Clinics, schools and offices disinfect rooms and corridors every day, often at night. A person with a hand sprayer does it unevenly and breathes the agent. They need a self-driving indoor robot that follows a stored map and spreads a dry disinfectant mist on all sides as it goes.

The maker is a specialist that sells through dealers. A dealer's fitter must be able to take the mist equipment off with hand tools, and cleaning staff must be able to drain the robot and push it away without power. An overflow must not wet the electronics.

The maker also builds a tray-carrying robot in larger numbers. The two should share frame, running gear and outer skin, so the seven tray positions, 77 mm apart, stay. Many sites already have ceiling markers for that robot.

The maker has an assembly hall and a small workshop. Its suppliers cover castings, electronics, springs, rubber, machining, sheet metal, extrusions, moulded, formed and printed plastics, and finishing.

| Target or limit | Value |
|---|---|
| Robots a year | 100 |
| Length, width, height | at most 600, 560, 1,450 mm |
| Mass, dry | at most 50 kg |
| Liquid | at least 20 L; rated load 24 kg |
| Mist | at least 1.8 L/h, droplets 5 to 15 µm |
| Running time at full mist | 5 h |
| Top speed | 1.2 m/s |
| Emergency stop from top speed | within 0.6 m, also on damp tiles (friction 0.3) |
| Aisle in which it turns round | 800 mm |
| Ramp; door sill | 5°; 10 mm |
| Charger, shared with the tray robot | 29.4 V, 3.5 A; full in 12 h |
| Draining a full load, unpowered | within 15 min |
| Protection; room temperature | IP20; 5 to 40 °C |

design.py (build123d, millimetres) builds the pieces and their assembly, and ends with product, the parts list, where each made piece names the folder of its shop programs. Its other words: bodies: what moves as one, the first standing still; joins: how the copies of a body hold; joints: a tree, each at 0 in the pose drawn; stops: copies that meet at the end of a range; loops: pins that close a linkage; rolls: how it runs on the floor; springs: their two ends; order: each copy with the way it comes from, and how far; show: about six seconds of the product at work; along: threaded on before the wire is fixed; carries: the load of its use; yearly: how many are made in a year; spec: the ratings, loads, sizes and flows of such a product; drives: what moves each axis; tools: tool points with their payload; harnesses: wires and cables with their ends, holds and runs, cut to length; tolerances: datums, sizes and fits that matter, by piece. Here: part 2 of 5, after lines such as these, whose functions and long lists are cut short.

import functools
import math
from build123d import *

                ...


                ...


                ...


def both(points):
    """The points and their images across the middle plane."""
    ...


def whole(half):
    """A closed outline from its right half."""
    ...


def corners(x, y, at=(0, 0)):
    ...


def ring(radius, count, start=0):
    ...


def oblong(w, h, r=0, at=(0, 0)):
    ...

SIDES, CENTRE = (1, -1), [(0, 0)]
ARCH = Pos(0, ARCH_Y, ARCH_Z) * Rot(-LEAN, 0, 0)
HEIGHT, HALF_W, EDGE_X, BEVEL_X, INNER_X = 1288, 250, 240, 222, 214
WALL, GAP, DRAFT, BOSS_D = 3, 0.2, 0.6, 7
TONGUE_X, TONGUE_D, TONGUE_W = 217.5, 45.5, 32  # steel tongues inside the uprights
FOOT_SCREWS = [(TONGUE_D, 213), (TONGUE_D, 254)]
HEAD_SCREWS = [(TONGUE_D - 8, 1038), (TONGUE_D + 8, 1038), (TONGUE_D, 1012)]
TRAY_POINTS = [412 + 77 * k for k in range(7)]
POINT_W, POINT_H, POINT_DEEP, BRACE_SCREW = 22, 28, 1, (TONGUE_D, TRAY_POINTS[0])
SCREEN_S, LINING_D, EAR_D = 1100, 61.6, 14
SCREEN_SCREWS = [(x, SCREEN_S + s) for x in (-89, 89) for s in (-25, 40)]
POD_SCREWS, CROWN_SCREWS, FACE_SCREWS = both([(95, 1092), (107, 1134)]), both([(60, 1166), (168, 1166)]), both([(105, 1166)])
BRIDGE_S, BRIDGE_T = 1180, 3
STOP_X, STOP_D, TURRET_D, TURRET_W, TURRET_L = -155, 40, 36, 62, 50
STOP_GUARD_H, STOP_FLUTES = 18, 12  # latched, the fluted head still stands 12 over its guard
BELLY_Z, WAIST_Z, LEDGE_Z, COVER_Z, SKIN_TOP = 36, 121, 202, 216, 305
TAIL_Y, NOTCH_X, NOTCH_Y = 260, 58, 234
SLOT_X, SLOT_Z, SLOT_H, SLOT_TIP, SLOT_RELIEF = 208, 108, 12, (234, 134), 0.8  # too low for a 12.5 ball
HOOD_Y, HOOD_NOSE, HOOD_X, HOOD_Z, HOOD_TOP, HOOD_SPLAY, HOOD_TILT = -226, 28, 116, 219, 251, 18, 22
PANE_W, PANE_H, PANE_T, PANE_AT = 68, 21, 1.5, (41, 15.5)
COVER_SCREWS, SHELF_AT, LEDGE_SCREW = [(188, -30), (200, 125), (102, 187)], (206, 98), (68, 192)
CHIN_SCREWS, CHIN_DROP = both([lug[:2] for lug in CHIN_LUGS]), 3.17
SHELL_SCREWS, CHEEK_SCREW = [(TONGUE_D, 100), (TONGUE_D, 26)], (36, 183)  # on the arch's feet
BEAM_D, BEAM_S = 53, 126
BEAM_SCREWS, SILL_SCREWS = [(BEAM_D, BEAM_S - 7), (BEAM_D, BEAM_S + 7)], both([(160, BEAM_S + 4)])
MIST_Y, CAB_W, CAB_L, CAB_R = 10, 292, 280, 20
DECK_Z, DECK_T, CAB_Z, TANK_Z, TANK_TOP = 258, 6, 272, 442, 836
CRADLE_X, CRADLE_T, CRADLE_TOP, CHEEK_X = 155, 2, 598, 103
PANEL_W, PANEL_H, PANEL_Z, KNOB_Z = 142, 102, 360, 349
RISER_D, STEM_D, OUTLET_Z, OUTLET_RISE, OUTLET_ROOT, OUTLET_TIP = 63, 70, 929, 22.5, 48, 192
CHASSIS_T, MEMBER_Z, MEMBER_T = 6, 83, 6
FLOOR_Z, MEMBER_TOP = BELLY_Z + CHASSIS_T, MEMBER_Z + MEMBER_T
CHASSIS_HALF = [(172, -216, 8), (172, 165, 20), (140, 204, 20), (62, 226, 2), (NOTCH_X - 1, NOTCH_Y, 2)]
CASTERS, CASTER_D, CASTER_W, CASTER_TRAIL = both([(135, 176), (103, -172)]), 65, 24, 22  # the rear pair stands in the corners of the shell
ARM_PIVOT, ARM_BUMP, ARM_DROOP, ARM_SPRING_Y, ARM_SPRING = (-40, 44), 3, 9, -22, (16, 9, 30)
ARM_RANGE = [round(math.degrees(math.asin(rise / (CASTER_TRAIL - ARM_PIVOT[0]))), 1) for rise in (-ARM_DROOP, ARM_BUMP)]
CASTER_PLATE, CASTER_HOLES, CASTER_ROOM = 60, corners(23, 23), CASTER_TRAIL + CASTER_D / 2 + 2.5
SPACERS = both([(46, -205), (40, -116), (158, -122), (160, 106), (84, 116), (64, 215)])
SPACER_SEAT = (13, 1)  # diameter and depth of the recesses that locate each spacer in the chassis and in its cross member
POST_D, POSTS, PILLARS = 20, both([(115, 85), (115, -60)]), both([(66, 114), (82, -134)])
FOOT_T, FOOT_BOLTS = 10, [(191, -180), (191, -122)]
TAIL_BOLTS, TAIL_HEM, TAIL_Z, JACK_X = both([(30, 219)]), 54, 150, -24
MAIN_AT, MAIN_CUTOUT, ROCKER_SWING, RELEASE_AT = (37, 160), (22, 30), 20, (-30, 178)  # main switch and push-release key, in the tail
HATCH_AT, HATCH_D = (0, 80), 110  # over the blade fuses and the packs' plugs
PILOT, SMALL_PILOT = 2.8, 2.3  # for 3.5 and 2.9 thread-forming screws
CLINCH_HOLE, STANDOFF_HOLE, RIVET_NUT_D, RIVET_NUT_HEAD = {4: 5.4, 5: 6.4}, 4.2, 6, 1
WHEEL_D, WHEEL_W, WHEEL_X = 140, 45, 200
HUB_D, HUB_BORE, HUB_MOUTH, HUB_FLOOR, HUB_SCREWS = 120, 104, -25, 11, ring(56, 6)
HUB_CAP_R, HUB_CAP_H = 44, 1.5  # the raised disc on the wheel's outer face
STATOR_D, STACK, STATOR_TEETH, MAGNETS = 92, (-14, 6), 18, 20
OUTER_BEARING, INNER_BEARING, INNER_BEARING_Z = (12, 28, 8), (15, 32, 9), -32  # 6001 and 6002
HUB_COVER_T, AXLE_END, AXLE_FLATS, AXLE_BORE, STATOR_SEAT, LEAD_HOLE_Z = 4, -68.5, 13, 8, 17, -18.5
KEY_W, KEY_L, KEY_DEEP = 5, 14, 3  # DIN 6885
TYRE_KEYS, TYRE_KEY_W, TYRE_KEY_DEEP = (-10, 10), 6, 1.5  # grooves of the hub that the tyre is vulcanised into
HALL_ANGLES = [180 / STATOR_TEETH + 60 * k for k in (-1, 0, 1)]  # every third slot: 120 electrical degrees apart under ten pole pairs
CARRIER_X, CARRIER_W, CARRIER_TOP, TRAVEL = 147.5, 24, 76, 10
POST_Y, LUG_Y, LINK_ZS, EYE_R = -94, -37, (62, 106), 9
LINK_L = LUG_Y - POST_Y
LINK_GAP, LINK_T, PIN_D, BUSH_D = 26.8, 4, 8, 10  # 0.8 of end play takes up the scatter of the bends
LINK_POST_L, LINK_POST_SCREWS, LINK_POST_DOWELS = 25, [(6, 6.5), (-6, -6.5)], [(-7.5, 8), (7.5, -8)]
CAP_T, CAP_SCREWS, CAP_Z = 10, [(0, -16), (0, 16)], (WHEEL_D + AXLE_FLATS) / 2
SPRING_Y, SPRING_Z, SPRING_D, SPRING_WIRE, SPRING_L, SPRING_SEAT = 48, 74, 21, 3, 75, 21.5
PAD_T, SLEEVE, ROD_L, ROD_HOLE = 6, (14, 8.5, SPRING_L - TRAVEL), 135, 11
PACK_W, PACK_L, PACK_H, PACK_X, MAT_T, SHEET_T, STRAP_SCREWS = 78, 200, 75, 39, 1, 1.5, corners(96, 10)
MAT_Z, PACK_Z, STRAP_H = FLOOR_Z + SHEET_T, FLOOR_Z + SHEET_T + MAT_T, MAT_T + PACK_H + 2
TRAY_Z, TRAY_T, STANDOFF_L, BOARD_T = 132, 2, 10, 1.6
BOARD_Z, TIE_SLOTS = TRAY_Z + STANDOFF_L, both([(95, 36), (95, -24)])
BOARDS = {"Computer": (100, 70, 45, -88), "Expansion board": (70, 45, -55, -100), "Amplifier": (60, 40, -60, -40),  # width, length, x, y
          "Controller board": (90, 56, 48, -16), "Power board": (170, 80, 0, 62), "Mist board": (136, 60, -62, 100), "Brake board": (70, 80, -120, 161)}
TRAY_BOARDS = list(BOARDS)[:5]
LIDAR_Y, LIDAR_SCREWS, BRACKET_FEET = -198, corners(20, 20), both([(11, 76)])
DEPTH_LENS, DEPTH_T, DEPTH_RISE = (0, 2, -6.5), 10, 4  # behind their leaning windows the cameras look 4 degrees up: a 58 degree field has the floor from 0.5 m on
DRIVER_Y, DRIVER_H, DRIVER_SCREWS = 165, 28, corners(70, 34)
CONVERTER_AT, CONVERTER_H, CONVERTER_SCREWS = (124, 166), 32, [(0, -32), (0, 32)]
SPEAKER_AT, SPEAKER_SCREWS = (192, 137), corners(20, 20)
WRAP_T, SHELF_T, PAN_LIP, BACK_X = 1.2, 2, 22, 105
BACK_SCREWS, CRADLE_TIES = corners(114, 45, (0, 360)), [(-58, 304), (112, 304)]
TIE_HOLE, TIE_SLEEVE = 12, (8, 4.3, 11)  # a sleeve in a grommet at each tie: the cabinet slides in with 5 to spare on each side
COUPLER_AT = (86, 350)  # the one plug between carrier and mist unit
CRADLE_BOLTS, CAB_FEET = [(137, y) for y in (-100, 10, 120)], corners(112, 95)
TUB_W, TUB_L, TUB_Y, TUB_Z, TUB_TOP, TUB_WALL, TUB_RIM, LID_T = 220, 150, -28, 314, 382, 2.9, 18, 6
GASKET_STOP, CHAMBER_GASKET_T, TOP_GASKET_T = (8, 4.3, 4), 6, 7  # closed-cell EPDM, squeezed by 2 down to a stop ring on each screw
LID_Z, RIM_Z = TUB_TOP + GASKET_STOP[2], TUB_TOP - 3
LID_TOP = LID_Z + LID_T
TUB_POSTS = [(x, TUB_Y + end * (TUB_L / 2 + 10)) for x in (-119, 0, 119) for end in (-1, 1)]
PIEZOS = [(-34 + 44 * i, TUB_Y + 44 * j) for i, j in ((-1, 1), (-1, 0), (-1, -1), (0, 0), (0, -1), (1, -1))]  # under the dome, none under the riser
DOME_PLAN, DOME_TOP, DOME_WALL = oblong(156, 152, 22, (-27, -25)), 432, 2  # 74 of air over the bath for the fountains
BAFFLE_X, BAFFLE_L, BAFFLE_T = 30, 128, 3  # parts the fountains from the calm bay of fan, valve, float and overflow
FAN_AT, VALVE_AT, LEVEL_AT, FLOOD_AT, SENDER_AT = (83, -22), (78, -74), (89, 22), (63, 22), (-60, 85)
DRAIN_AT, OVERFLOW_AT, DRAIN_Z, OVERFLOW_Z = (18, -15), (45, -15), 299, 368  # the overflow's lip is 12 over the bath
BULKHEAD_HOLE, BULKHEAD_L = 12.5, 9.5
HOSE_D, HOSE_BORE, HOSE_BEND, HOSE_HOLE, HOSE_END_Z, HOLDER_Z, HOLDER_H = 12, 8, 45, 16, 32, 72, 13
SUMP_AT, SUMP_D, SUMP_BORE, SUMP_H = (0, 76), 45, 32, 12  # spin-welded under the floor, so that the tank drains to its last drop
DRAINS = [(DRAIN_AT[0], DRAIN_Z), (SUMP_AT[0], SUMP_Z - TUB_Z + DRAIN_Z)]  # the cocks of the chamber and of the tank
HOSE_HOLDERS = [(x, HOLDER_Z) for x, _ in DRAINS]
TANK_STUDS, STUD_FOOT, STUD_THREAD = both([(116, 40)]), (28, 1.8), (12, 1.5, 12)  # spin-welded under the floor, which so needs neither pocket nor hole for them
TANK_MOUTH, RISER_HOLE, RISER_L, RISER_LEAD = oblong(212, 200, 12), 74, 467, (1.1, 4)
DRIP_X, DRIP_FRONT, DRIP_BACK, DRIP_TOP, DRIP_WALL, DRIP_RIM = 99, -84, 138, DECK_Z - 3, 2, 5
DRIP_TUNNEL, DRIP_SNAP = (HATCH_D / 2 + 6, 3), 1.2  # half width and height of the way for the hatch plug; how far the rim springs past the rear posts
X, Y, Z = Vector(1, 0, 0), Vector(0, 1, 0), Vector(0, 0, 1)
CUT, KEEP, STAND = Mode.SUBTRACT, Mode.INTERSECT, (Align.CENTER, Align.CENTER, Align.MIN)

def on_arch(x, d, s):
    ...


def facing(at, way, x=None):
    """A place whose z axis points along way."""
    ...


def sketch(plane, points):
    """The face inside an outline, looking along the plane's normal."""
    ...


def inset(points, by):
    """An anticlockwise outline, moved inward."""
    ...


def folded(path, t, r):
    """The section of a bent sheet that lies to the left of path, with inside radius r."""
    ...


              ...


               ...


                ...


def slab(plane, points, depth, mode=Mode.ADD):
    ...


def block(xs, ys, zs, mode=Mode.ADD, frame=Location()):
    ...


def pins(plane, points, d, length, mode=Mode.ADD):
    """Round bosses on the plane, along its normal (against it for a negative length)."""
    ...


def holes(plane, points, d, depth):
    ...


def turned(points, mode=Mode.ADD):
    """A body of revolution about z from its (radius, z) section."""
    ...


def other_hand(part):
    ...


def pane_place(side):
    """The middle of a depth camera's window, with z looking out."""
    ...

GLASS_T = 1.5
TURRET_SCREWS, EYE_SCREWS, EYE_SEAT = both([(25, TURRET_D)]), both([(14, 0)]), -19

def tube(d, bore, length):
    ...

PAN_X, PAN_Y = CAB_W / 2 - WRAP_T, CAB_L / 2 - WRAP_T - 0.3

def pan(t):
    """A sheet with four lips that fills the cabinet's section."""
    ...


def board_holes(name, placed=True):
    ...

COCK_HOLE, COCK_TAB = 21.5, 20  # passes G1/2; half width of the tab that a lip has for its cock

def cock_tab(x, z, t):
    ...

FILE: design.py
def make_cabinet_floor():
    with BuildPart() as p:
        add(pan(SHEET_T))
        cock_tab(DRAIN_AT[0], DRAIN_Z - CAB_Z, SHEET_T)
        for points, d in ((TUB_POSTS, 4.5), (board_holes("Mist board"), STANDOFF_HOLE), ([OVERFLOW_AT], HOSE_HOLE)):
            holes(Plane.XY, points, d, SHEET_T)
        for x, y in PIEZOS:  # the fan draws its air in under the piezo drivers
            for k in (-10, 0, 10):
                slab(Plane.XY, oblong(34, 4, 2, (x, y + k)), SHEET_T, CUT)
    return p.part


def make_tank_shelf():
    with BuildPart() as p:
        add(pan(SHELF_T))
        cock_tab(DRAINS[1][0], TANK_Z - DRAINS[1][1], SHELF_T)
        mirror(about=Plane.XY, mode=Mode.REPLACE)
        for points, d in ((CENTRE, RISER_HOLE + 8), ([VALVE_AT, SENDER_AT], 32), ([SUMP_AT], SUMP_D + 5), (TANK_STUDS, STUD_FOOT[0] + 2)):  # the studs have room for the tank to swell
            holes(Plane.XY, points, d, -SHELF_T)
    return p.part


def make_cabinet_back():
    face, w, ((x, z), (u, v)) = upright(CAB_L / 2 + WRAP_T), COCK_TAB - 2, DRAINS
    with BuildPart() as p:
        slab(face, [(-123, CAB_Z, 3), (x - w, CAB_Z, 2), (x - w, z + 24, 5), (x + w, z + 24, 5), (x + w, CAB_Z, 2), (123, CAB_Z, 3),
                    (123, TANK_Z, 3), (u + w, TANK_Z, 2), (u + w, v - 17, 5), (u - w, v - 17, 5), (u - w, TANK_Z, 2), (-123, TANK_Z, 3)], WRAP_T)
        holes(face, BACK_SCREWS, 4.5, WRAP_T)
        holes(face, [COUPLER_AT], 16.3, WRAP_T)
        for at in both([(11 * k, 392) for k in range(3, 10)]):  # air inlet
            slab(face, oblong(4, 40, 2, at), WRAP_T, CUT)
    return p.part


PANEL_T, KNOB_SWEEP, TICK_R = 2, 270, (24, 31)
TICKS = [[(r * sin(a), KNOB_Z - PANEL_Z + r * cos(a)) for r in TICK_R] for a in range(-135, 136, 45)]  # off and six levels, engraved


def make_control_panel():
    with BuildPart() as p:
        slab(Plane.XY, oblong(PANEL_W, PANEL_H, 8), PANEL_T)
        holes(Plane.XY, [(0, KNOB_Z - PANEL_Z)], 10.5, PANEL_T)
    return p.part


KNOB_D, KNOB_H, KNOB_RECESS, KNOB_BORE, KNOB_SCREW_Z = 36, 22, (22, 6), (6, 17), 12
KNOB_POINTER = [(0, 12)], 3, 1  # place, diameter, depth


def make_knob():
    with BuildPart() as p:
        Cylinder(KNOB_D / 2, KNOB_H, align=STAND)
        chamfer(p.edges().sort_by(Axis.Z)[-1], 1.5)
        for d, depth in (KNOB_RECESS, KNOB_BORE):
            holes(Plane.XY, CENTRE, d, depth)
        holes(upright(0), [(0, KNOB_SCREW_Z)], 4, KNOB_D)
        holes(level(KNOB_H - KNOB_POINTER[2]), *KNOB_POINTER)
    return p.part


TUB_FLANGE = oblong(TUB_W + 2 * TUB_RIM, TUB_L + 2 * TUB_RIM, 0, (0, TUB_Y))


def chamber_body(wall=0, margin=0):
    """The mist chamber filled up, or with a wall the tool that it is formed over."""
    plan, rim = oblong(TUB_W, TUB_L, 26, (0, TUB_Y)), TUB_TOP if wall else RIM_Z
    with BuildPart() as p:
        loft([sketch(level(z), inset(plan, wall + (TUB_TOP - z) * tan(5))) for z in (TUB_Z + wall, rim)], ruled=True)
        slab(level(rim), inset(TUB_FLANGE, -margin), TUB_TOP - RIM_Z + margin)
        fillet([e for face in p.faces() for wire in face.inner_wires() for e in wire.edges()], 2 + wall)
        fillet(p.edges().group_by(Axis.Z)[0], 7 - wall)
    return p.part


def make_chamber():
    with BuildPart() as p:
        add(chamber_body())
        add(chamber_body(TUB_WALL, 5), mode=CUT)
        holes(level(TUB_Z), PIEZOS, 24.5, 4)
        holes(level(TUB_Z), [DRAIN_AT, OVERFLOW_AT], 12.5, 4)
        holes(level(TUB_TOP), TUB_POSTS, 5, -4)
    return p.part


def make_chamber_gasket():
    """One corner is left full, and hugs the feed valve's spout."""
    ((right, front, _), *mouth), (u, v) = oblong(TUB_W, TUB_L, 26, (0, TUB_Y)), VALVE_AT
    with BuildPart() as p:
        slab(Plane.XY, [(x, y, 4) for x, y, _ in TUB_FLANGE], CHAMBER_GASKET_T)
        slab(Plane.XY, [(u - 16, front, 8), (u - 16, v + 16, 16), (right, v + 16, 8), *mouth], CHAMBER_GASKET_T, CUT)
        holes(Plane.XY, TUB_POSTS + [VALVE_AT], GASKET_STOP[0], CHAMBER_GASKET_T)
    return p.part


def make_chamber_lid():
    """Open over the atomisers only."""
    with BuildPart() as p:
        slab(Plane.XY, [(x, y, 4) for x, y, _ in TUB_FLANGE], LID_T)
        slab(Plane.XY, [(-96, 36, 14), (-96, -92, 14), (BAFFLE_X - 2, -92, 14), (BAFFLE_X - 2, -45, 8), (-2, -45, 8), (-45, -2, 8), (-45, 36, 8)], LID_T, CUT)
        for points, d in (([FAN_AT], 54), ([VALVE_AT], 13), ([LEVEL_AT, FLOOD_AT], 10.5), (TUB_POSTS, 5), (corners(25, 25, FAN_AT), SMALL_PILOT)):
            holes(Plane.XY, points, d, LID_T)
    return p.part


def dome_body(wall=0, skirt=0):
    """The room over the fountains filled up, or with a wall the tool that it is formed over."""
    with BuildPart() as p:
        loft([sketch(level(z), inset(DOME_PLAN, wall + (z - LID_TOP) * tan(3))) for z in (LID_TOP - skirt, DOME_TOP - wall)], ruled=True)
        fillet(p.edges().group_by(Axis.Z)[-1], 6 - wall)
    return p.part


def make_mist_dome():
    with BuildPart() as p:
        add(dome_body())
        add(dome_body(DOME_WALL), mode=CUT)
        holes(level(DOME_TOP), CENTRE, RISER_HOLE, -DOME_WALL)
    return p.part


def make_splash_baffle():
    with BuildPart() as p:
        slab(across(BAFFLE_X), oblong(BAFFLE_L, LID_Z - OVERFLOW_Z, 0, (TUB_Y, (LID_Z + OVERFLOW_Z) / 2)), BAFFLE_T)
    return p.part


RISER_STAND, STAND_PORT_D = (RISER_D + 2, RISER_D - 10, 28), 20
STAND_PORTS = [Plane(Rot(0, 0, 45 + 55 * (k - 1.5)) * facing((RISER_STAND[0] / 2, 0, 13), X)) for k in range(4)]


def make_riser_stand():
    """Carries the riser. Its ports face away from the fountains, so that drops are left behind."""
    with BuildPart() as p:
        add(tube(*RISER_STAND))
        for port in STAND_PORTS:
            holes(port, CENTRE, STAND_PORT_D, -12)
    return p.part


STANDPIPE, STANDPIPE_THREAD = (18, 10.5, round(OVERFLOW_Z - TUB_Z - TUB_WALL)), (12, 1.5, 9)  # it is its elbow's nut too


def make_standpipe():
    with BuildPart() as p:
        add(tube(*STANDPIPE))
        holes(Plane.XY, CENTRE, STANDPIPE_THREAD[0], STANDPIPE_THREAD[2])
    return p.part


HOSE_END, SPOUT_Y, HOSE_STARTS = PAN_Y - 16.5, PAN_Y + 28, [y + 12 for _, y in (DRAIN_AT, SUMP_AT)]
HOSE_L, SUMP_HOSE_L = (HOSE_END - y for y in HOSE_STARTS)
OVERFLOW_END, OVERFLOW_L = CAB_Z - 5, 38


def make_drain_hose(): return tube(HOSE_D, HOSE_BORE, HOSE_L)
def make_sump_hose(): return tube(HOSE_D, HOSE_BORE, SUMP_HOSE_L)
def make_overflow_hose(): return tube(HOSE_D, HOSE_BORE, OVERFLOW_L)


def tail_hose(z):
    """Runs back from its cock and down the recess in the tail, to end below the belly."""
    drop = NOTCH_Y + HOLDER_H - MIST_Y
    with BuildPart() as p:
        with BuildLine(Plane.YZ) as way:
            FilletPolyline((SPOUT_Y, z), (drop, z), (drop, HOSE_END_Z), radius=HOSE_BEND)
        with BuildSketch(upright(SPOUT_Y)), Locations((0, z)):
            Circle(HOSE_D / 2)
            Circle(HOSE_BORE / 2, mode=CUT)
        sweep(path=way.wire())
    return p.part


# ================================================================ Deck and cradle
CRADLE_FRONT, CRADLE_BACK = MIST_Y - CAB_L / 2 - 5, MIST_Y + CAB_L / 2
BRACE_W, BRACE_H, BRACE_L, BRACE_DROP, BRACE_PAD = 20, 25, INNER_X + POINT_DEEP - CRADLE_X, 20, 6
BRACE_AT, CROSS_DOWEL_D, CROSS_DOWEL_Z = on_arch(0, TONGUE_D, TRAY_POINTS[0] - BRACE_DROP), 10, 13


def make_deck():
    with BuildPart() as p:
        slab(Plane.XY, whole([(CRADLE_X, CRADLE_FRONT, 4), (CRADLE_X, CRADLE_BACK, 4)]), DECK_T)
        slab(Plane.XY, oblong(192, 206, 8, (0, 23)), DECK_T, CUT)  # lets air up to the cabinet, drips down to their pan and a hand down to the hatch
        for points, d in ((POSTS, 6.6), (both(CRADLE_BOLTS), 5)):
            holes(Plane.XY, points, d, DECK_T)
    return p.part


DRIP_EDGE, DRIP_CATCH, DRIP_POST_Y = DRIP_X + DRIP_RIM, POSTS[0][0] - POST_D / 2 + DRIP_SNAP, POSTS[0][1]
DRIP_OUTLINE = whole([(DRIP_EDGE, DRIP_FRONT - DRIP_RIM, 14), (DRIP_EDGE, DRIP_POST_Y - 24), (DRIP_CATCH, DRIP_POST_Y - 10), (DRIP_CATCH, DRIP_POST_Y),
                      (DRIP_CATCH + 3, DRIP_POST_Y + 5), (DRIP_CATCH + 3, DRIP_BACK + 18, 12)])  # its rear edge is the handle
DRIP_NOTCH = POST_D + 0.3


def drip_body(wall=0, margin=0):
    """The drip pan filled up, or with a wall the tool that it is formed over."""
    plan, rim, (w, h) = whole([(DRIP_X, DRIP_FRONT, 14), (DRIP_X, DRIP_BACK, 14)]), DRIP_TOP - DRIP_WALL + wall, DRIP_TUNNEL
    tunnel = inset(whole([(120, COVER_Z - 10), (120, COVER_Z), (w + 2 * h, COVER_Z, 6), (w, COVER_Z + h, 4)]), -wall)
    with BuildPart() as p:
        loft([sketch(level(z), inset(plan, wall + (DRIP_TOP - z) * tan(4))) for z in (COVER_Z - 2, rim)], ruled=True)
        slab(level(rim), inset(plan, -24 - margin), DRIP_WALL + margin)
        fillet([e for face in p.faces() for wire in face.inner_wires() for e in wire.edges()], 2 + wall)
        slab(upright(DRIP_BACK), tunnel, DRIP_BACK - DRIP_FRONT, CUT)
        fillet(p.edges(Select.NEW).filter_by(lambda e: e.bounding_box().max.Z < COVER_Z + 10), 6 - wall)
    return p.part


def make_drip_pan():
    with BuildPart() as p:
        add(drip_body())
        add(drip_body(DRIP_WALL, 5), mode=CUT)
        slab(level(COVER_Z), DRIP_OUTLINE, DECK_Z - COVER_Z, KEEP)
        holes(level(DRIP_TOP), POSTS[::2], DRIP_NOTCH, -DRIP_WALL)
    return p.part


def make_cradle_side_right():
    low, t, y, z = DECK_Z + DECK_T, CRADLE_T, BRACE_AT.Y, BRACE_AT.Z
    front, back, sill, lintel = CRADLE_FRONT + 20, CRADLE_BACK - 16, low + 50, CRADLE_TOP - 18
    with BuildPart() as p:
        slab(upright(CRADLE_BACK), folded([(CRADLE_X - 27, low), (CRADLE_X, low), (CRADLE_X, CRADLE_TOP), (CRADLE_X - 9.5, CRADLE_TOP)], t, t), CRADLE_BACK - CRADLE_FRONT - 7)
        slab(level(low + 5), folded([(CHEEK_X, CRADLE_FRONT), (CRADLE_X, CRADLE_FRONT), (CRADLE_X, front)], t, t), CRADLE_TOP - low - 10)
        slab(upright(CRADLE_FRONT + t), [(CHEEK_X, low + 0.5, 2), (CRADLE_X - 7, low + 0.5, 1), (CRADLE_X - 7, CRADLE_TOP, 1), (CHEEK_X, CRADLE_TOP, 3)], t)
        slab(across(CRADLE_X), [(front, sill, 8), (y - 13, sill, 8), (y - 13, z - 14, 8), (front, z - 14, 8)], -t, CUT)
        slab(across(CRADLE_X), [(front, z + 14, 8), (y + 13, z + 14, 12), (y + 13, sill, 8), (back, sill, 8), (back, lintel, 8), (front, lintel, 8)], -t, CUT)
        holes(across(CRADLE_X), [(y, z)], 5.5, -t)
        holes(across(CRADLE_X), [(MIST_Y + v, w) for v, w in CRADLE_TIES], TIE_HOLE, -t)
        holes(level(low), CRADLE_BOLTS, 5.5, t)
    return p.part


def make_cradle_side_left(): return other_hand(make_cradle_side_right())


def brace_blank():
    """A cranked bar: its pad lies in the upright's lowest tray point, and a cross dowel takes the cradle's screw."""
    low, high, pad, face = -BRACE_DROP - 11, 11 - BRACE_DROP, BRACE_L - BRACE_PAD, BRACE_L - POINT_DEEP - 0.5
    with BuildPart() as p:
        slab(across(-BRACE_W / 2), [(low - 7, 0), (high, 0), (high, pad, 3), (BRACE_H / 2 - 2, pad, 2), (BRACE_H / 2 - 2, BRACE_L), (2 - BRACE_H / 2, BRACE_L),
                                    (2 - BRACE_H / 2, face), (low, face), (low, 3, 6), (low - 7, 3)], BRACE_W)
    return p.part


def make_brace():
    with BuildPart() as p:
        add(brace_blank())
        holes(level(BRACE_L), CENTRE, 5.5, -BRACE_PAD)
        holes(Plane.XY, [(0, -BRACE_DROP)], 5.5, CROSS_DOWEL_Z + 10)
        holes(across(-BRACE_W / 2), [(-BRACE_DROP, CROSS_DOWEL_Z)], CROSS_DOWEL_D + 0.2, BRACE_W)
    return p.part


def make_cross_dowel():
    with BuildPart() as p:
        pins(across(-BRACE_W / 2), CENTRE, CROSS_DOWEL_D, BRACE_W)
        holes(level(-6), CENTRE, 5, 12)
        for side in SIDES:
            slab(across(side * BRACE_W / 2), oblong(1.2, 12), -1.5 * side, CUT)
    return p.part


def post(d, length, thread):
    """A round pillar, tapped at both ends."""
    with BuildPart() as p:
        Cylinder(d / 2, length, align=STAND)
        chamfer(p.edges().filter_by(GeomType.CIRCLE), 0.5)
        holes(Plane.XY, CENTRE, thread, 3 * thread)
        holes(level(length), CENTRE, thread, -3 * thread)
    return p.part


DECK_POST, TRAY_PILLAR = (POST_D, DECK_Z - FLOOR_Z, 6), (10, TRAY_Z - MEMBER_TOP, 4)
CHAMBER_POST, SPACER = (10, RIM_Z - CAB_Z - SHEET_T, 4), (12.7, MEMBER_Z - FLOOR_Z + 2 * SPACER_SEAT[1], 5)


def make_deck_post(): return post(*DECK_POST)
def make_tray_pillar(): return post(*TRAY_PILLAR)
def make_chamber_post(): return post(*CHAMBER_POST)
def make_spacer(): return post(*SPACER)


# ================================================================ Chassis
def under_link_posts(points):
    return [(side * CARRIER_X + x, POST_Y + y) for side in SIDES for x, y in points]


def make_chassis():
    edge = CHASSIS_HALF[0][0]
    notch = [(edge, -61, 2), (edge - 8, -53, 4), (edge - 8, 53, 4), (edge, 61, 2)]
    with BuildPart() as p:
        slab(Plane.XY, whole(CHASSIS_HALF[:1] + notch + CHASSIS_HALF[1:]), CHASSIS_T)
        holes(Plane.XY, CASTERS, 2 * CASTER_ROOM, CHASSIS_T)
        fillet([e for e in p.edges(Select.NEW).filter_by(Axis.Z) if abs(e.center().Y) > CASTERS[0][1] or abs(e.center().X) > edge - 1], 3)
        for points, d in ((POSTS, 6.6), (SPACERS + under_link_posts(LINK_POST_SCREWS), 5.5), (under_link_posts(LINK_POST_DOWELS), 4.1),
                          (both([(CARRIER_X, SPRING_Y)]), 8), (STRAP_SCREWS, 5), (CHIN_SCREWS, 4), (TAIL_BOLTS, 4.5)):
            holes(Plane.XY, points, d, CHASSIS_T)
        holes(level(CHASSIS_T - SPACER_SEAT[1]), SPACERS, *SPACER_SEAT)
    return p.part


def cross_member(half, end):
    """Carries one pair of casters over the bays in the chassis."""
    def own(points): return [q for q in points if q[1] * end > 0]
    with BuildPart() as p:
        slab(Plane.XY, whole(half), MEMBER_T)
        for points, d in (([(x + u, y + v) for x, y in CASTERS for u, v in CASTER_HOLES], 5), (SPACERS, 5.5), (PILLARS, 4.5)):
            holes(Plane.XY, own(points), d, MEMBER_T)
        holes(Plane.XY, own(SPACERS), *SPACER_SEAT)
    return p.part


def make_front_member():
    with BuildPart() as p:
        add(cross_member([(36, -238, 20), (68, -204, 20), (140, -204, 10), (150, -194, 10), (212, -194, 5), (212, -108, 5)], -1))
        for points, d in ((both(FOOT_BOLTS), 6), ([(x, LIDAR_Y + y) for x, y in LIDAR_SCREWS], 3.4),
                          ([tuple(at.position)[:2] for at in up(BRACKET_FEET, 0, map(bracket_place, SIDES))], 4)):
            holes(Plane.XY, points, d, MEMBER_T)
    return p.part


def make_rear_member():
    with BuildPart() as p:
        add(cross_member([(134, 107, 10), (152, 89, 10), (220, 89, 5), (220, 166, 10), (170, 210, 10), (70, 224, 10)], 1))
        holes(Plane.XY, both([SPEAKER_AT]), 40, MEMBER_T)
        holes(Plane(Pos(*CONVERTER_AT)), CONVERTER_SCREWS, 5, MEMBER_T)
        holes(Plane.XY, [(x, DRIVER_Y + y) for x, y in DRIVER_SCREWS] + both([SHELF_AT]), 4, MEMBER_T)
        holes(Plane.XY, both([(SPEAKER_AT[0] + x, SPEAKER_AT[1] + y) for x, y in SPEAKER_SCREWS]) + board_holes("Brake board"), 3, MEMBER_T)
    return p.part


def make_arch_foot_right():
    x, knee = TONGUE_X + FOOT_T, MEMBER_TOP + 34
    d0, d1 = TONGUE_D - TONGUE_W / 2, TONGUE_D + TONGUE_W / 2
    tongue = [(on_arch(0, d, s).Y, on_arch(0, d, s).Z, r) for d, s, r in ((d1, 105, 30), (d1, TRAY_POINTS[0] + 12, 5), (d0, TRAY_POINTS[0] + 12, 5), (d0, 60, 30))]
    with BuildPart() as p:
        slab(upright(-110), folded([(166, MEMBER_TOP), (x, MEMBER_TOP), (x, knee)], FOOT_T, 16), 82)
        slab(across(TONGUE_X), [(-192, knee), (-110, knee)] + tongue, FOOT_T)
        holes(level(MEMBER_TOP), FOOT_BOLTS, 6.6, FOOT_T)
        for points, d in ((FOOT_SCREWS + [BRACE_SCREW], 5), ([CHEEK_SCREW], 4), (SHELL_SCREWS, 4.2), (BEAM_SCREWS, 5.5)):
            holes(Plane(ARCH * across(TONGUE_X).location), points, d, FOOT_T)
    return p.part


def make_arch_foot_left(): return other_hand(make_arch_foot_right())


BEAM_HOLES = [(0, s - BEAM_S) for _, s in BEAM_SCREWS]


def make_arch_beam():
    """Joins the two feet into a frame that bears a shove from the side."""
    with BuildPart() as p:
        slab(level(-TONGUE_X), oblong(BRACE_W, BRACE_H, 2), 2 * TONGUE_X)
        for side in SIDES:
            holes(level(side * TONGUE_X), BEAM_HOLES, 5, -side * 14)
        holes(across(-BRACE_W / 2), [(s - BEAM_S, x) for x, s in SILL_SCREWS], 4, BRACE_W)
    return p.part


def make_crown_bridge():
    x, top, back = TONGUE_X + BRIDGE_T, BRIDGE_S + BRIDGE_T, TONGUE_D + TONGUE_W / 2
    with BuildPart() as p:
        slab(upright(back), folded(whole([(x, 1000), (x, top - 38), (x - 38, top)]), BRIDGE_T, 4), TONGUE_W)
        slab(level(BRIDGE_S), whole([(162, 22, 4), (172, TONGUE_D - TONGUE_W / 2)]), BRIDGE_T)
        for u, s in FACE_SCREWS:
            slab(across(u - 9), folded([(24, top), (EAR_D, top), (EAR_D, s - 7)], BRIDGE_T, BRIDGE_T), 18)
        for u, s in CROWN_SCREWS:
            block((u - 11, u + 11), (back - 7, back), (BRIDGE_S, top), CUT)
            slab(across(u - 8), folded([(back, s - 7), (back, top), (back - 9, top)], BRIDGE_T, BRIDGE_T), 16)
        holes(upright(EAR_D), FACE_SCREWS, 4.2, -BRIDGE_T)
        holes(upright(back), CROWN_SCREWS, CLINCH_HOLE[4], BRIDGE_T)
        holes(across(-x), HEAD_SCREWS, CLINCH_HOLE[5], 2 * x)
        for points, d in ((TURRET_SCREWS, 4.2), ([(STOP_X, STOP_D)], 16.3), ([(0, TURRET_D + 10)], 15)):
            holes(level(BRIDGE_S), points, d, BRIDGE_T)
    return p.part


def make_battery_tray():
    y = PACK_L / 2 + SHEET_T + GAP
    with BuildPart() as p:
        slab(across(-36), folded([(-y, 22), (-y, 0), (y, 0), (y, 22)], SHEET_T, SHEET_T), 72)
        slab(Plane.XY, whole([(80, -94, 5), (80, -22, 5), (106, -22, 5), (106, 22, 5), (80, 22, 5), (80, 94, 5)]), SHEET_T)
        holes(Plane.XY, STRAP_SCREWS, 5.5, SHEET_T)
    return p.part


def make_battery_strap():
    x, top = PACK_X + PACK_W / 2 + GAP, STRAP_H
    with BuildPart() as p:
        slab(upright(20), folded([(-106, 0), (-x, 0), (-x, top), (x, top), (x, 0), (106, 0)], SHEET_T, SHEET_T), 40)
        holes(Plane.XY, STRAP_SCREWS, 6.5, SHEET_T)
    return p.part


def make_battery_mat():
    with BuildPart() as p:
        slab(Plane.XY, oblong(2 * PACK_W - 2, PACK_L - 14, 4), MAT_T)
    return p.part


def make_battery_pad():
    with BuildPart() as p:
        slab(Plane.XY, oblong(150, 36, 2), 3)
    return p.part


def make_electronics_tray():
    (x, y), (u, v) = PILLARS[:2]
    with BuildPart() as p:
        slab(Plane.XY, whole([(u - 10, -128, 4), (u - 10, v - 8, 6), (100, v - 8, 6), (100, 104, 6), (x + 10, 104, 4), (x + 10, y + 8, 6), (x - 10, y + 8, 6), (x - 10, 104, 4)]), TRAY_T)
        holes(Plane.XY, PILLARS, 4.5, TRAY_T)
        for at in TIE_SLOTS:
            slab(Plane.XY, oblong(3, 7, 1, at), TRAY_T, CUT)
        holes(Plane.XY, [q for name in TRAY_BOARDS for q in board_holes(name)], STANDOFF_HOLE, TRAY_T)
    return p.part


TAIL_TOP = LEDGE_Z - WALL - 0.2


def make_tail_panel():
    w, top, (x, y) = NOTCH_X - 0.5, TAIL_TOP, LEDGE_SCREW
    with BuildPart() as p:
        slab(across(5 - w), folded([(NOTCH_Y - 23, FLOOR_Z), (NOTCH_Y, FLOOR_Z), (NOTCH_Y, top), (y - 7, top)], 2, 2), 2 * w - 10)
        slab(level(top), oblong(2 * x + 14, 14, 3, (0, y)), -2)
        slab(level(TAIL_HEM), folded([(-w, NOTCH_Y + 8), (-w, NOTCH_Y - 2), (w, NOTCH_Y - 2), (w, NOTCH_Y + 8)], 2, 2), 176 - TAIL_HEM)
        for side in SIDES:  # cheeks of the recess
            slab(across(side * w), [(NOTCH_Y + 8, TAIL_HEM), (NOTCH_Y + 14, TAIL_HEM, 3), (TAIL_Y - 1, WAIST_Z - 6, 120), (NOTCH_Y + 9, 176), (NOTCH_Y + 8, 176)], -2 * side)
        holes(level(top), both([LEDGE_SCREW]), CLINCH_HOLE[4], -2)
        holes(level(FLOOR_Z), TAIL_BOLTS, CLINCH_HOLE[4], 2)
        holes(upright(NOTCH_Y), HOSE_HOLDERS, CLINCH_HOLE[4], 2)
        holes(upright(NOTCH_Y), [(JACK_X, TAIL_Z), RELEASE_AT], 16.3, 2)
        slab(upright(NOTCH_Y), oblong(*MAIN_CUTOUT, 0.3, MAIN_AT), 2, CUT)
        for k in range(4):  # lets the computer's warm air out
            slab(upright(NOTCH_Y), oblong(80, 4, 2, (0, 88 + 10 * k)), 2, CUT)
    return p.part


DEPTH_SCREWS = both([(26, 0)])


def bracket_place(side):
    """On the floor under a depth camera's window, turned with it."""
    return Pos(side * HOOD_NOSE, HOOD_Y) * Rot(0, 0, side * HOOD_SPLAY) * Pos(side * PANE_AT[0], 0)


def camera_place(side):
    """The middle of a depth camera's back, with z along its view."""
    return pane_place(side) * Pos(DEPTH_LENS) * Rot(HOOD_TILT - DEPTH_RISE, 0, 0) * Pos(0, 0, -DEPTH_T)


def make_camera_bracket():
    seat = Plane(bracket_place(1).inverse() * camera_place(1))
    top, knee = (tuple(seat.from_local_coords((0, v)))[1:] for v in (6, -15))
    with BuildPart() as p:
        slab(across(-20), folded([top, knee, (BRACKET_FEET[0][1] - 14, MEMBER_TOP), (BRACKET_FEET[0][1] + 8, MEMBER_TOP)], 2, 2), 40)
        slab(seat, oblong(64, 12, 3), -2)
        holes(seat, DEPTH_SCREWS, 3.4, -2)
        holes(level(MEMBER_TOP), BRACKET_FEET, 4.5, 2)
    return p.part


# ================================================================ Suspension
AXLE_SLOT = INNER_BEARING[0] / 2 + 0.1
LUG_PIVOTS, POST_PIVOTS = ([(y, z) for z in LINK_ZS] for y in (LUG_Y, POST_Y))

LUG_FOOT, LUG_TOP, DROOP_Z = LINK_ZS[0] - EYE_R, LINK_ZS[1] + EYE_R, FLOOR_Z + PAD_T + TRAVEL
CARRIER_SLOT = [(AXLE_SLOT, CARRIER_TOP, 0.8), (AXLE_SLOT, CAP_Z - AXLE_FLATS, 3.2), (-AXLE_SLOT, CAP_Z - AXLE_FLATS, 3.2), (-AXLE_SLOT, CARRIER_TOP, 0.8)]
CARRIER_HULL = [(LUG_Y + EYE_R, CARRIER_TOP, 3.5), (LUG_Y + EYE_R, LUG_TOP, EYE_R), (LUG_Y - EYE_R, LUG_TOP, EYE_R), (LUG_Y - EYE_R, LUG_FOOT, EYE_R),
                (16, LUG_FOOT, 10), (30, DROOP_Z, 10), (SPRING_Y + 14, DROOP_Z, 2), (SPRING_Y + 14, CARRIER_TOP, 2)]


def bush_seats(part, pivots):
    holes(across(-CARRIER_W / 2), pivots, BUSH_D, CARRIER_W)
    chamfer([e for e in part.edges().filter_by(GeomType.CIRCLE) if abs(e.radius - BUSH_D / 2) < 0.01], 0.4)


def make_wheel_carrier():
    with BuildPart() as p:
        slab(across(-CARRIER_W / 2), CARRIER_HULL + CARRIER_SLOT, CARRIER_W)
        bush_seats(p, LUG_PIVOTS)
        holes(level(CARRIER_TOP), CAP_SCREWS, 5, -13)
        holes(level(CARRIER_TOP), [(0, SPRING_Y)], SPRING_SEAT, SPRING_Z - CARRIER_TOP)
        holes(level(CARRIER_TOP), [(0, SPRING_Y)], ROD_HOLE, DROOP_Z - CARRIER_TOP)
    return p.part


def make_axle_cap():
    with BuildPart() as p:
        slab(Plane.XY, oblong(CARRIER_W - 0.4, 48, 3), CAP_T)
        holes(Plane.XY, CAP_SCREWS, 5.5, CAP_T)
    return p.part


def make_link_post():
    foot = Plane(Pos(0, POST_Y, FLOOR_Z))
    with BuildPart() as p:
        slab(foot, oblong(CARRIER_W, LINK_POST_L), LUG_TOP - FLOOR_Z)
        bush_seats(p, POST_PIVOTS)
        holes(foot, LINK_POST_SCREWS, 5, 13)
        holes(foot, LINK_POST_DOWELS, 4, 8.5)
    return p.part


LINK_X = LINK_GAP / 2 + LINK_T
LINK_WEB_L = LINK_L - 30.5  # the web stays clear of the post while the bump sleeve gives


def make_link():
    """A channel whose ears straddle the post at one end and the carrier's lug at the other."""
    top = EYE_R + 2 * LINK_T
    with BuildPart() as p:
        slab(upright(LINK_L - 13), folded([(LINK_X, 0), (LINK_X, top), (-LINK_X, top), (-LINK_X, 0)], LINK_T, LINK_T), LINK_WEB_L)
        for side in SIDES:
            slab(across(side * LINK_X), oblong(LINK_L + 2 * EYE_R, 2 * EYE_R - 1, EYE_R - 1, (LINK_L / 2, 0)), -side * LINK_T)
        holes(across(-LINK_X), [(0, 0), (LINK_L, 0)], PIN_D, 2 * LINK_X)
    return p.part


PIN_R, PIN_HEAD, CLIP_Z, CLIP_GROOVE, PIN_L = 3.98, (12, 2), 2 * LINK_X + 0.6, (6, 0.8), 38.5  # groove to DIN 6799


def make_pivot_pin():
    (head, high), (groove, wide) = PIN_HEAD, CLIP_GROOVE
    with BuildPart() as p:
        turned([(0, -high), (head / 2, -high), (head / 2, 0), (PIN_R, 0), (PIN_R, CLIP_Z), (groove / 2, CLIP_Z), (groove / 2, CLIP_Z + wide), (PIN_R, CLIP_Z + wide),
                (PIN_R, PIN_L - 0.8), (PIN_R - 0.8, PIN_L), (0, PIN_L)])
    return p.part


def make_pivot_bush():
    with BuildPart() as p:
        turned([(4.02, -1), (7.5, -1), (7.5, 0), (BUSH_D / 2 + 0.02, 0), (BUSH_D / 2 + 0.02, 9), (4.02, 9)])
    return p.part


def make_spring(): return tube(SPRING_D, SPRING_D - 2 * SPRING_WIRE, SPRING_L)
def make_droop_pad(): return tube(20, 8.4, PAD_T)
def make_bump_sleeve(): return tube(*SLEEVE)


# ================================================================ Hub motor
HUB_OUTSIDE = [(HUB_D / 2 - 0.5, HUB_MOUTH), (HUB_D / 2, HUB_MOUTH + 0.5), (HUB_D / 2, WHEEL_W / 2), (HUB_CAP_R + HUB_CAP_H, WHEEL_W / 2), (HUB_CAP_R, WHEEL_W / 2 + HUB_CAP_H)]
HUB_SEAT, COVER_SEAT_R = OUTER_BEARING[1] / 2 - 0.01, INNER_BEARING[1] / 2 - 0.01  # N6: the outer rings turn under load
HUB_INSIDE = [(HUB_BORE / 2 + 0.5, HUB_MOUTH), (HUB_BORE / 2, HUB_MOUTH + 0.5), (HUB_BORE / 2, STACK[1]), (49, STACK[1]), (49, HUB_FLOOR), (HUB_SEAT + 0.5, HUB_FLOOR),
              (HUB_SEAT, HUB_FLOOR + 0.5), (HUB_SEAT, HUB_FLOOR + OUTER_BEARING[2] + 0.2), (11, HUB_FLOOR + OUTER_BEARING[2] + 0.2)]
HUB_RELIEF = (11, 20)


def tyre_keys(mode):
    for z in TYRE_KEYS:
        turned(oblong(TYRE_KEY_DEEP, TYRE_KEY_W, 0, ((HUB_D - TYRE_KEY_DEEP) / 2, z)), mode)


def make_hub():
    with BuildPart() as p:
        turned(HUB_OUTSIDE + [(0, WHEEL_W / 2 + HUB_CAP_H), (0, HUB_RELIEF[1]), HUB_RELIEF] + HUB_INSIDE[::-1])
        tyre_keys(CUT)
        holes(level(HUB_MOUTH), HUB_SCREWS, 4, 9)
    return p.part


SPIGOT_R, COVER_FACE, COVER_BACK = HUB_BORE / 2 - 0.02, INNER_BEARING_Z + INNER_BEARING[2], INNER_BEARING_Z - 2
COVER_SPIGOT = [(SPIGOT_R - 0.5, COVER_FACE), (SPIGOT_R, COVER_FACE - 0.5), (SPIGOT_R, HUB_MOUTH), (HUB_D / 2, HUB_MOUTH)]
COVER_BOSS = [(21, COVER_BACK), (22, COVER_BACK + 1), (22, HUB_MOUTH - HUB_COVER_T), (HUB_D / 2, HUB_MOUTH - HUB_COVER_T)]
COVER_SEAT = [(COVER_SEAT_R + 0.5, COVER_FACE), (COVER_SEAT_R, COVER_FACE - 0.5), (COVER_SEAT_R, INNER_BEARING_Z), (12.5, INNER_BEARING_Z)]


def make_hub_cover():
    with BuildPart() as p:
        turned(COVER_BOSS + COVER_SPIGOT[::-1] + COVER_SEAT + [(12.5, COVER_BACK)])
        holes(level(HUB_MOUTH), HUB_SCREWS, 4.5, -HUB_COVER_T)
    return p.part


def make_tyre():
    with BuildPart() as p:
        turned([(HUB_D / 2, -WHEEL_W / 2), (WHEEL_D / 2, -WHEEL_W / 2, 8), (WHEEL_D / 2, WHEEL_W / 2, 8), (HUB_D / 2, WHEEL_W / 2)])
        tyre_keys(Mode.ADD)
    return p.part


AXLE_TIP, KEY_Z, SEAT_R = HUB_FLOOR + OUTER_BEARING[2], sum(STACK) / 2, STATOR_SEAT / 2 - 0.02  # room for retaining compound
AXLE_NOSE = [(5.5, AXLE_TIP), (6, AXLE_TIP - 0.5), (6, HUB_FLOOR), (8, HUB_FLOOR), (SEAT_R, HUB_FLOOR - 0.5), (SEAT_R, STACK[0]), (10, STACK[0])]
AXLE_SHANK = [(7, AXLE_END), (7.5, AXLE_END + 0.5), (7.5, COVER_FACE), (10, COVER_FACE)]
FLATS_Z = (CARRIER_X - WHEEL_X - CARRIER_W / 2 - 0.1, CARRIER_X - WHEEL_X + CARRIER_W / 2 + 0.1)


def make_axle():
    with BuildPart() as p:
        turned([(0, AXLE_END)] + AXLE_SHANK + AXLE_NOSE[::-1] + [(0, AXLE_TIP)])
        for side in SIDES:
            block((side * AXLE_FLATS / 2, side * 10), (-10, 10), FLATS_Z, CUT)
        slab(across(STATOR_SEAT / 2 - KEY_DEEP), oblong(KEY_W, KEY_L, KEY_W / 2, (0, KEY_Z)), KEY_W, CUT)
        holes(level(AXLE_END), CENTRE, AXLE_BORE, LEAD_HOLE_Z + 3.5 - AXLE_END)
        holes(across(0), [(0, LEAD_HOLE_Z)], 6.5, -12)
    return p.part


def make_key():
    with BuildPart() as p:
        slab(across(STATOR_SEAT / 2 - KEY_DEEP), oblong(KEY_W, KEY_L, KEY_W / 2, (0, KEY_Z)), KEY_W)
    return p.part


def make_stator():
    with BuildPart() as p:
        with BuildSketch(level(STACK[0])):
            Circle(STATOR_D / 2)
            with PolarLocations(0, STATOR_TEETH, 180 / STATOR_TEETH):
                Polygon((28, -2.4), (43, -5), (44, -1), (47, -1), (47, 1), (44, 1), (43, 5), (28, 2.4), align=None, mode=CUT)
            Circle(STATOR_SEAT / 2, mode=CUT)
            with Locations((STATOR_SEAT / 2, 0)):
                Rectangle(4.6, KEY_W + 0.04, mode=CUT)
        extrude(amount=STACK[1] - STACK[0])
        for angle in HALL_ANGLES:
            block((STATOR_D / 2 - 1.7, STATOR_D / 2), (-2.1, 2.1), (STACK[0], STACK[0] + 4.2), CUT, Rot(0, 0, angle))
    return p.part


def make_winding():
    with BuildPart() as coil:
        slab(across(29), oblong(9.4, 28, 4, (0, KEY_Z)), 13)
        slab(across(29), oblong(5.2, STACK[1] - STACK[0], 0, (0, KEY_Z)), 13, CUT)
    with BuildPart() as p:
        with PolarLocations(0, STATOR_TEETH):
            add(coil.part)
        turned(oblong(4, 4, 0, (28, STACK[0] - 2.5)))  # phase ring, which carries the encoder board
    return p.part


def make_magnet_ring():
    with BuildPart() as p:
        with BuildSketch(level(STACK[0])):
            Circle(HUB_BORE / 2 - 0.03)
            Circle(STATOR_D / 2 + 0.6, mode=CUT)
            with PolarLocations(47, MAGNETS):
                Rectangle(4, 1.5, mode=CUT)
        extrude(amount=STACK[1] - STACK[0])
    return p.part


def make_wheel_encoder():
    """Three Hall sensors stand in slot mouths under the rotor's magnets; the encoder chip faces its own ring magnet."""
    back, face, r = -19.7, -18.5, STATOR_D / 2
    with BuildPart() as p:
        turned([(14, back), (r, back), (r, face), (14, face)])
        block((-r, 0), (-7, 7), (back, face), CUT)  # way for the leads
        block((19.5, 24.5), (-2, 2), (back - 1, back))
        for angle in HALL_ANGLES:
            block((r - 1.7, r - 0.2), (-2, 2), (face, STACK[0] + 4), frame=Rot(0, 0, angle))
    return p.part


def make_encoder_magnet(): return tube(50, 38, 1.5)
def bearing_inner(bore, d, width): return tube(bore + 0.32 * (d - bore), bore, width)
def bearing_outer(bore, d, width): return tube(d, bore + 0.32 * (d - bore) + 0.1, width)


# ================================================================ Bought units
CASTER_CROWN = MEMBER_Z - 12


def make_caster_plate():
    with BuildPart() as p:
        slab(level(MEMBER_Z), oblong(CASTER_PLATE, CASTER_PLATE, 6), -2.5)
        holes(level(MEMBER_Z), CASTER_HOLES, 5.5, -2.5)
        turned([(r, CASTER_CROWN + z) for r, z in ((0, 11), (23, 11), (23, 6), (5, 6), (5, -0.1), (8, -0.1), (8, -2), (0, -2))])
    return p.part


FORK_INSIDE, ARM_SEAT = CASTER_W / 2 + 1.5, CASTER_CROWN - ARM_SPRING[2]


def caster_crown():
    turned([(5.05, CASTER_CROWN), (24, CASTER_CROWN), (24, CASTER_CROWN + 5.95, 2), (5.05, CASTER_CROWN + 5.95)])


def make_caster_fork():
    r = CASTER_D / 2
    with BuildPart() as p:
        caster_crown()
        for side in SIDES:
            slab(across(side * FORK_INSIDE), [(-18, CASTER_CROWN), (CASTER_TRAIL - 4, r - 8, 7), (CASTER_TRAIL + 11, r - 8, 7), (18, CASTER_CROWN)], 2 * side)
        pins(across(-FORK_INSIDE - 4), [(CASTER_TRAIL, r)], 6, 2 * FORK_INSIDE + 8)
    return p.part


ARM_PEG, PEG_D = (ARM_PIVOT[0] + 20, ARM_PIVOT[1]), 5  # a peg on each side of the arm runs in a slot of the fork, and ends its travel


def make_sprung_fork():
    (y, z), inside = ARM_PIVOT, FORK_INSIDE + 2.2
    low, high = ((ARM_PEG[0] - y) * sin(angle) for angle in ARM_RANGE)
    with BuildPart() as p:
        caster_crown()
        block((-inside - 2, inside + 2), (y + 6, -12), (CASTER_CROWN, CASTER_CROWN + 3))
        for side in SIDES:
            slab(across(side * inside), [(y + 6, CASTER_CROWN), (y - 8, z + 6, 8), (y - 8, z - 11, 7), (ARM_PEG[0] + 8, z - 11, 7), (15, CASTER_CROWN)], 2 * side)
            slab(across(side * inside), oblong(PEG_D + 1, PEG_D + high - low, 2, (ARM_PEG[0], z + (high + low) / 2)), 2 * side, CUT)
        pins(across(-inside - 3), [ARM_PIVOT], 6, 2 * inside + 6)
    return p.part


def make_caster_arm():
    (y, z), r = ARM_PIVOT, CASTER_D / 2
    with BuildPart() as p:
        for side in SIDES:
            slab(across(side * FORK_INSIDE), [(y - 7, z + 7, 6), (y - 7, z - 7, 6), (CASTER_TRAIL + 8, r - 9, 6), (CASTER_TRAIL + 8, r + 7, 6), (ARM_PEG[0] + 6, z + 7, 6)], 2 * side)
            pins(across(side * FORK_INSIDE), [ARM_PEG], PEG_D, 4.5 * side)
        block((-FORK_INSIDE, FORK_INSIDE), (ARM_SPRING_Y - 9, ARM_SPRING_Y + 9), (ARM_SEAT - 3, ARM_SEAT))
        pins(across(-FORK_INSIDE - 4), [(CASTER_TRAIL, r)], 6, 2 * FORK_INSIDE + 8)
        holes(across(-FORK_INSIDE - 2), [ARM_PIVOT], 6.08, 2 * FORK_INSIDE + 4)
        pins(level(ARM_SEAT), [(0, ARM_SPRING_Y)], ARM_SPRING[1] - 1, 4)
    return p.part


def make_caster_spring(): return tube(*ARM_SPRING)


def make_caster_wheel():
    r, w = CASTER_D / 2, CASTER_W / 2
    half = [(r, w, 6), (r - 8, w), (r - 8, w - 3), (9, w - 3), (9, w + 1.3), (3.04, w + 1.3)]
    return round_part([(q[0], -q[1], *q[2:]) for q in reversed(half)] + half)


# Sockets of the bought electronics: plug, x, y. They open along the unit's z.
SOCKETS = {
    "Computer": {"power": ("JST XH 2", -34, 29), "serial": ("JST PH 3", -14, 29), "fan": ("JST PH 2", 26, 12), "audio": ("JST PH 3", -43, 12),
                 "usb": ("JST PH 4", -42, -12), "screen": ("JST GH 12", 36, -4), "eye": ("JST GH 4", 38, -18)},
    "Expansion board": {"power": ("JST XH 2", 14, 16), "usb": ("JST PH 4", 26, 0), "lidar": ("JST PH 4", 2, -17), "depth 1": ("JST GH 4", 18, -17), "depth 2": ("JST GH 4", -16, -17)},
    "Amplifier": {"power": ("JST XH 2", 14, 15), "audio": ("JST PH 3", 14, -15), "speaker 1": ("JST XH 2", 0, 15), "speaker 2": ("JST XH 2", -14, 15)},
    "Wheel driver": {"phases 1": ("MR30", -54, 13), "phases 2": ("MR30", -54, -21), "encoder 1": ("JST PH 7", 52, 10), "encoder 2": ("JST PH 7", -24, 10),
                     "power": ("XT30", -12, -26), "can": ("JST PH 3", 16, -14), "stop": ("JST PH 2", -32, -21), "brake": ("JST XH 2", -54, -4)},
    "Screen": {"video": ("JST GH 12", 30, -10)},
}
PLUGS = {"JST XH": (2.5, 2.3, 5.7, 5), "JST PH": (2, 1.8, 4.5, 4.5), "JST GH": (1.25, 1.2, 4.2, 3), "XT30": (0, 10.2, 5.2, 6), "MR30": (0, 11.7, 5.5, 6)}  # pitch, ends, width, depth
SOCKET_H = 7


def sockets(unit, z):
    for plug, x, y in SOCKETS[unit].values():
        pitch, ends, wide, deep = PLUGS[plug[:6]]
        long = ends + pitch * int(plug[7:] or 0)
        slab(level(z), oblong(long + 1.8, wide + 1.8, 0, (x, y)), SOCKET_H)
        slab(level(z + SOCKET_H), oblong(long + 0.3, wide + 0.3, 0, (x, y)), -deep - 0.2, CUT)


def board(name):
    with BuildPart() as p:
        slab(Plane.XY, oblong(*BOARDS[name][:2]), BOARD_T)
        holes(Plane.XY, board_holes(name, False), 3.2, BOARD_T)
    return p.part


def make_power_board(): return board("Power board")
def make_controller_board(): return board("Controller board")
def make_mist_board(): return board("Mist board")
def make_brake_board(): return board("Brake board")


def module(name, w, l, h):
    """A bought board with its sockets and a finned heat sink."""
    with BuildPart() as p:
        add(board(name))
        sockets(name, BOARD_T)
        slab(level(BOARD_T), oblong(w, l), h)
        with Locations(level(BOARD_T + h)), GridLocations(4, 0, int(w / 4) - 4, 1):
            Box(2, l, h, mode=CUT)
    return p.part


SINK_H = 12


def make_computer():
    with BuildPart() as p:
        add(module("Computer", 40, 40, SINK_H))
        holes(level(BOARD_T + SINK_H), corners(16, 16), 3, -8)
    return p.part


def make_expansion_board(): return module("Expansion board", 24, 16, 4)
def make_amplifier(): return module("Amplifier", 28, 16, 10)


def fan(size, thick, pitch, hole):
    with BuildPart() as p:
        slab(Plane.XY, oblong(size, size, 4), thick)
        holes(Plane.XY, CENTRE, size - 3, thick)
        holes(Plane.XY, corners(pitch / 2, pitch / 2), hole, thick)
        Cylinder(size / 5, thick - 1, align=STAND)
        with PolarLocations(0, 2, angular_range=180):
            Box(size - 1, 2, 1.5, align=STAND)
        with Locations(level(thick * 0.55)), PolarLocations(size * 0.3, 7):
            Box(size * 0.29, thick * 0.6, 0.8, rotation=(50, 0, 0))
    return p.part


def make_computer_fan(): return fan(40, 10, 32, 3.4)
def make_mist_fan(): return fan(60, 25, 50, 4.3)


def make_wheel_driver():
    with BuildPart() as p:
        slab(Plane.XY, oblong(150, 88, 3), 3)
        slab(Plane.XY, oblong(128, 88, 3), DRIVER_H)
        holes(Plane.XY, DRIVER_SCREWS, 4.5, 3)
        sockets("Wheel driver", DRIVER_H)
    return p.part


def make_mist_converter():
    with BuildPart() as p:
        slab(Plane.XY, oblong(74, 74, 5), 3)
        slab(Plane.XY, oblong(74, 52, 3), CONVERTER_H)
        holes(Plane.XY, CONVERTER_SCREWS, 5.5, 3)
    return p.part


def make_battery():
    with BuildPart() as p:
        Box(PACK_W, PACK_L, PACK_H, align=STAND)
        fillet(p.edges(), 3)
    return p.part


def make_lidar():
    with BuildPart() as p:
        turned([(0, 0), (38, 0), (38, 10, 2), (33, 10), (33, 11), (36, 11), (35, 38, 5), (0, 38)])
        holes(Plane.XY, LIDAR_SCREWS, 3, 7)
        holes(upright(-33), both([(10, SLOT_Z - MEMBER_TOP)]), 9, 5)
    return p.part


def make_depth_camera():
    with BuildPart() as p:
        slab(Plane.XY, oblong(70, 14, 3), DEPTH_T)
        holes(level(DEPTH_T), [(-24, 0), (-6, 0), (24, 0)], 8, -1)
        holes(Plane.XY, DEPTH_SCREWS, 3, 6)
    return p.part


def make_ceiling_camera():
    with BuildPart() as p:
        turned([(0, -3), (6, -3), (6, 0), (18, 0), (18, 1.6), (9, 1.6), (9, 7), (7, 7), (7, 15), (0, 15)])
        holes(Plane.XY, EYE_SCREWS, 3.2, 2)
    return p.part


def make_screen():
    """7 inch touch display; z runs back from the face that its ears bear on."""
    with BuildPart() as p:
        slab(Plane.XY, oblong(165, 100, 1), GLASS_T - EAR_D)
        for x, s in SCREEN_SCREWS:
            slab(Plane.XY, oblong(18, 10, 2, (x * 0.955, SCREEN_S - s)), 1)
        holes(Plane.XY, [(x, SCREEN_S - s) for x, s in SCREEN_SCREWS], 3.9, 1)
        slab(Plane.XY, oblong(100, 56), 3)
        sockets("Screen", 3)
    return p.part


def make_speaker():
    with BuildPart() as p:
        slab(Plane.XY, oblong(50, 50, 5), 1.5)
        turned([(0, 1), (22, 1), (14, 13), (18, 13), (18, 25), (0, 25)])
        turned([(0, 0), (19, 0), (6, 9), (0, 7)], CUT)
        holes(Plane.XY, SPEAKER_SCREWS, 3.4, 2)
    return p.part


def round_part(section):
    with BuildPart() as p:
        turned(section)
    return p.part


def make_stop_switch(): return round_part([(0, -21), (7.5, -21), (7.5, -11), (8, -11), (8, 0), (11, 0), (11, 15), (4.05, 15), (4.05, 4), (0, 4)])
def make_power_button(): return round_part([(0, -14), (9.5, -14), (9.5, 0), (11, 0), (11, 2), (9, 4), (7.5, 4), (7.5, 3.4), (0, 3.4)])
def make_charge_jack(): return round_part([(0, -18), (6, -18), (6, -11), (8, -11), (8, 0), (10, 0), (10, 2), (8, 2), (8, 6), (6.3, 6), (6.3, -4), (0, -4)])
def grommet(hole, bore, t): return round_part([(bore / 2, -2), *((hole / 2 + r, z) for r, z in ((2, -2), (2, 0), (0, 0), (0, t), (2, t), (2, t + 2))), (bore / 2, t + 2)])
def make_hatch_plug(): return round_part([(0, WALL), *((HATCH_D / 2 + r, z) for r, z in ((-4, WALL), (-4, -3), (0, -3), (1.5, 0), (0, 0), (0, WALL), (4, WALL), (3, WALL + 2))), (0, WALL + 2)])
def make_coupler(): return round_part([(0, -14), (6, -14), (6, -9), (8, -9), (8, 0), (10, 0), (10, 3), (6, 3), (6, 14), (4.5, 14), (4.5, 5), (0, 5)])
def make_riser_seal(): return round_part([(30.8, -8), (36, -8), (37.6, -4), (37.6, 0), (43, 0), (43, 3), (33, 3), (30.8, 0)])
def make_inlet(): return round_part([(3, -12), (6, -12), (6, 0), (12, 0), (12, 5), (9, 5), (9, 9), (11, 9), (11, 16), (6, 20), (6, 26), (0, 26), (0, 18), (3, 18)])
def float_on_stem(at, length): return round_part([(0, -13), (5, -13), (5, 0), (9, 0), (9, 4), (4, 4), (4, at - 9), (11, at - 9, 2), (11, at + 9, 2), (4, at + 9), (4, length), (0, length)])
def make_overflow_union(): return round_part([(3.2, -24), (4.2, -24), (4.2, -7), (8, -7), (8, -3), (10, -3), (10, 0), (6, 0), (6, BULKHEAD_L), (3.2, BULKHEAD_L)])
def make_level_control(): return round_part([(0, -12), (12, -12), (12, 0), (5, 0), (5, 8), (3.03, 8), (3.03, -4), (0, -4)])


def make_stop_button():
    with BuildPart() as p:
        turned([(0, 8), (4, 8), (4, 19), (13, 19), (13, 24), (15, 38, 1.5), (0, 39)])
        holes(level(24), ring(16, STOP_FLUTES), 4.5, 16)
    return p.part


ROCKER_PIVOT, ROCKER_W = 1, 17
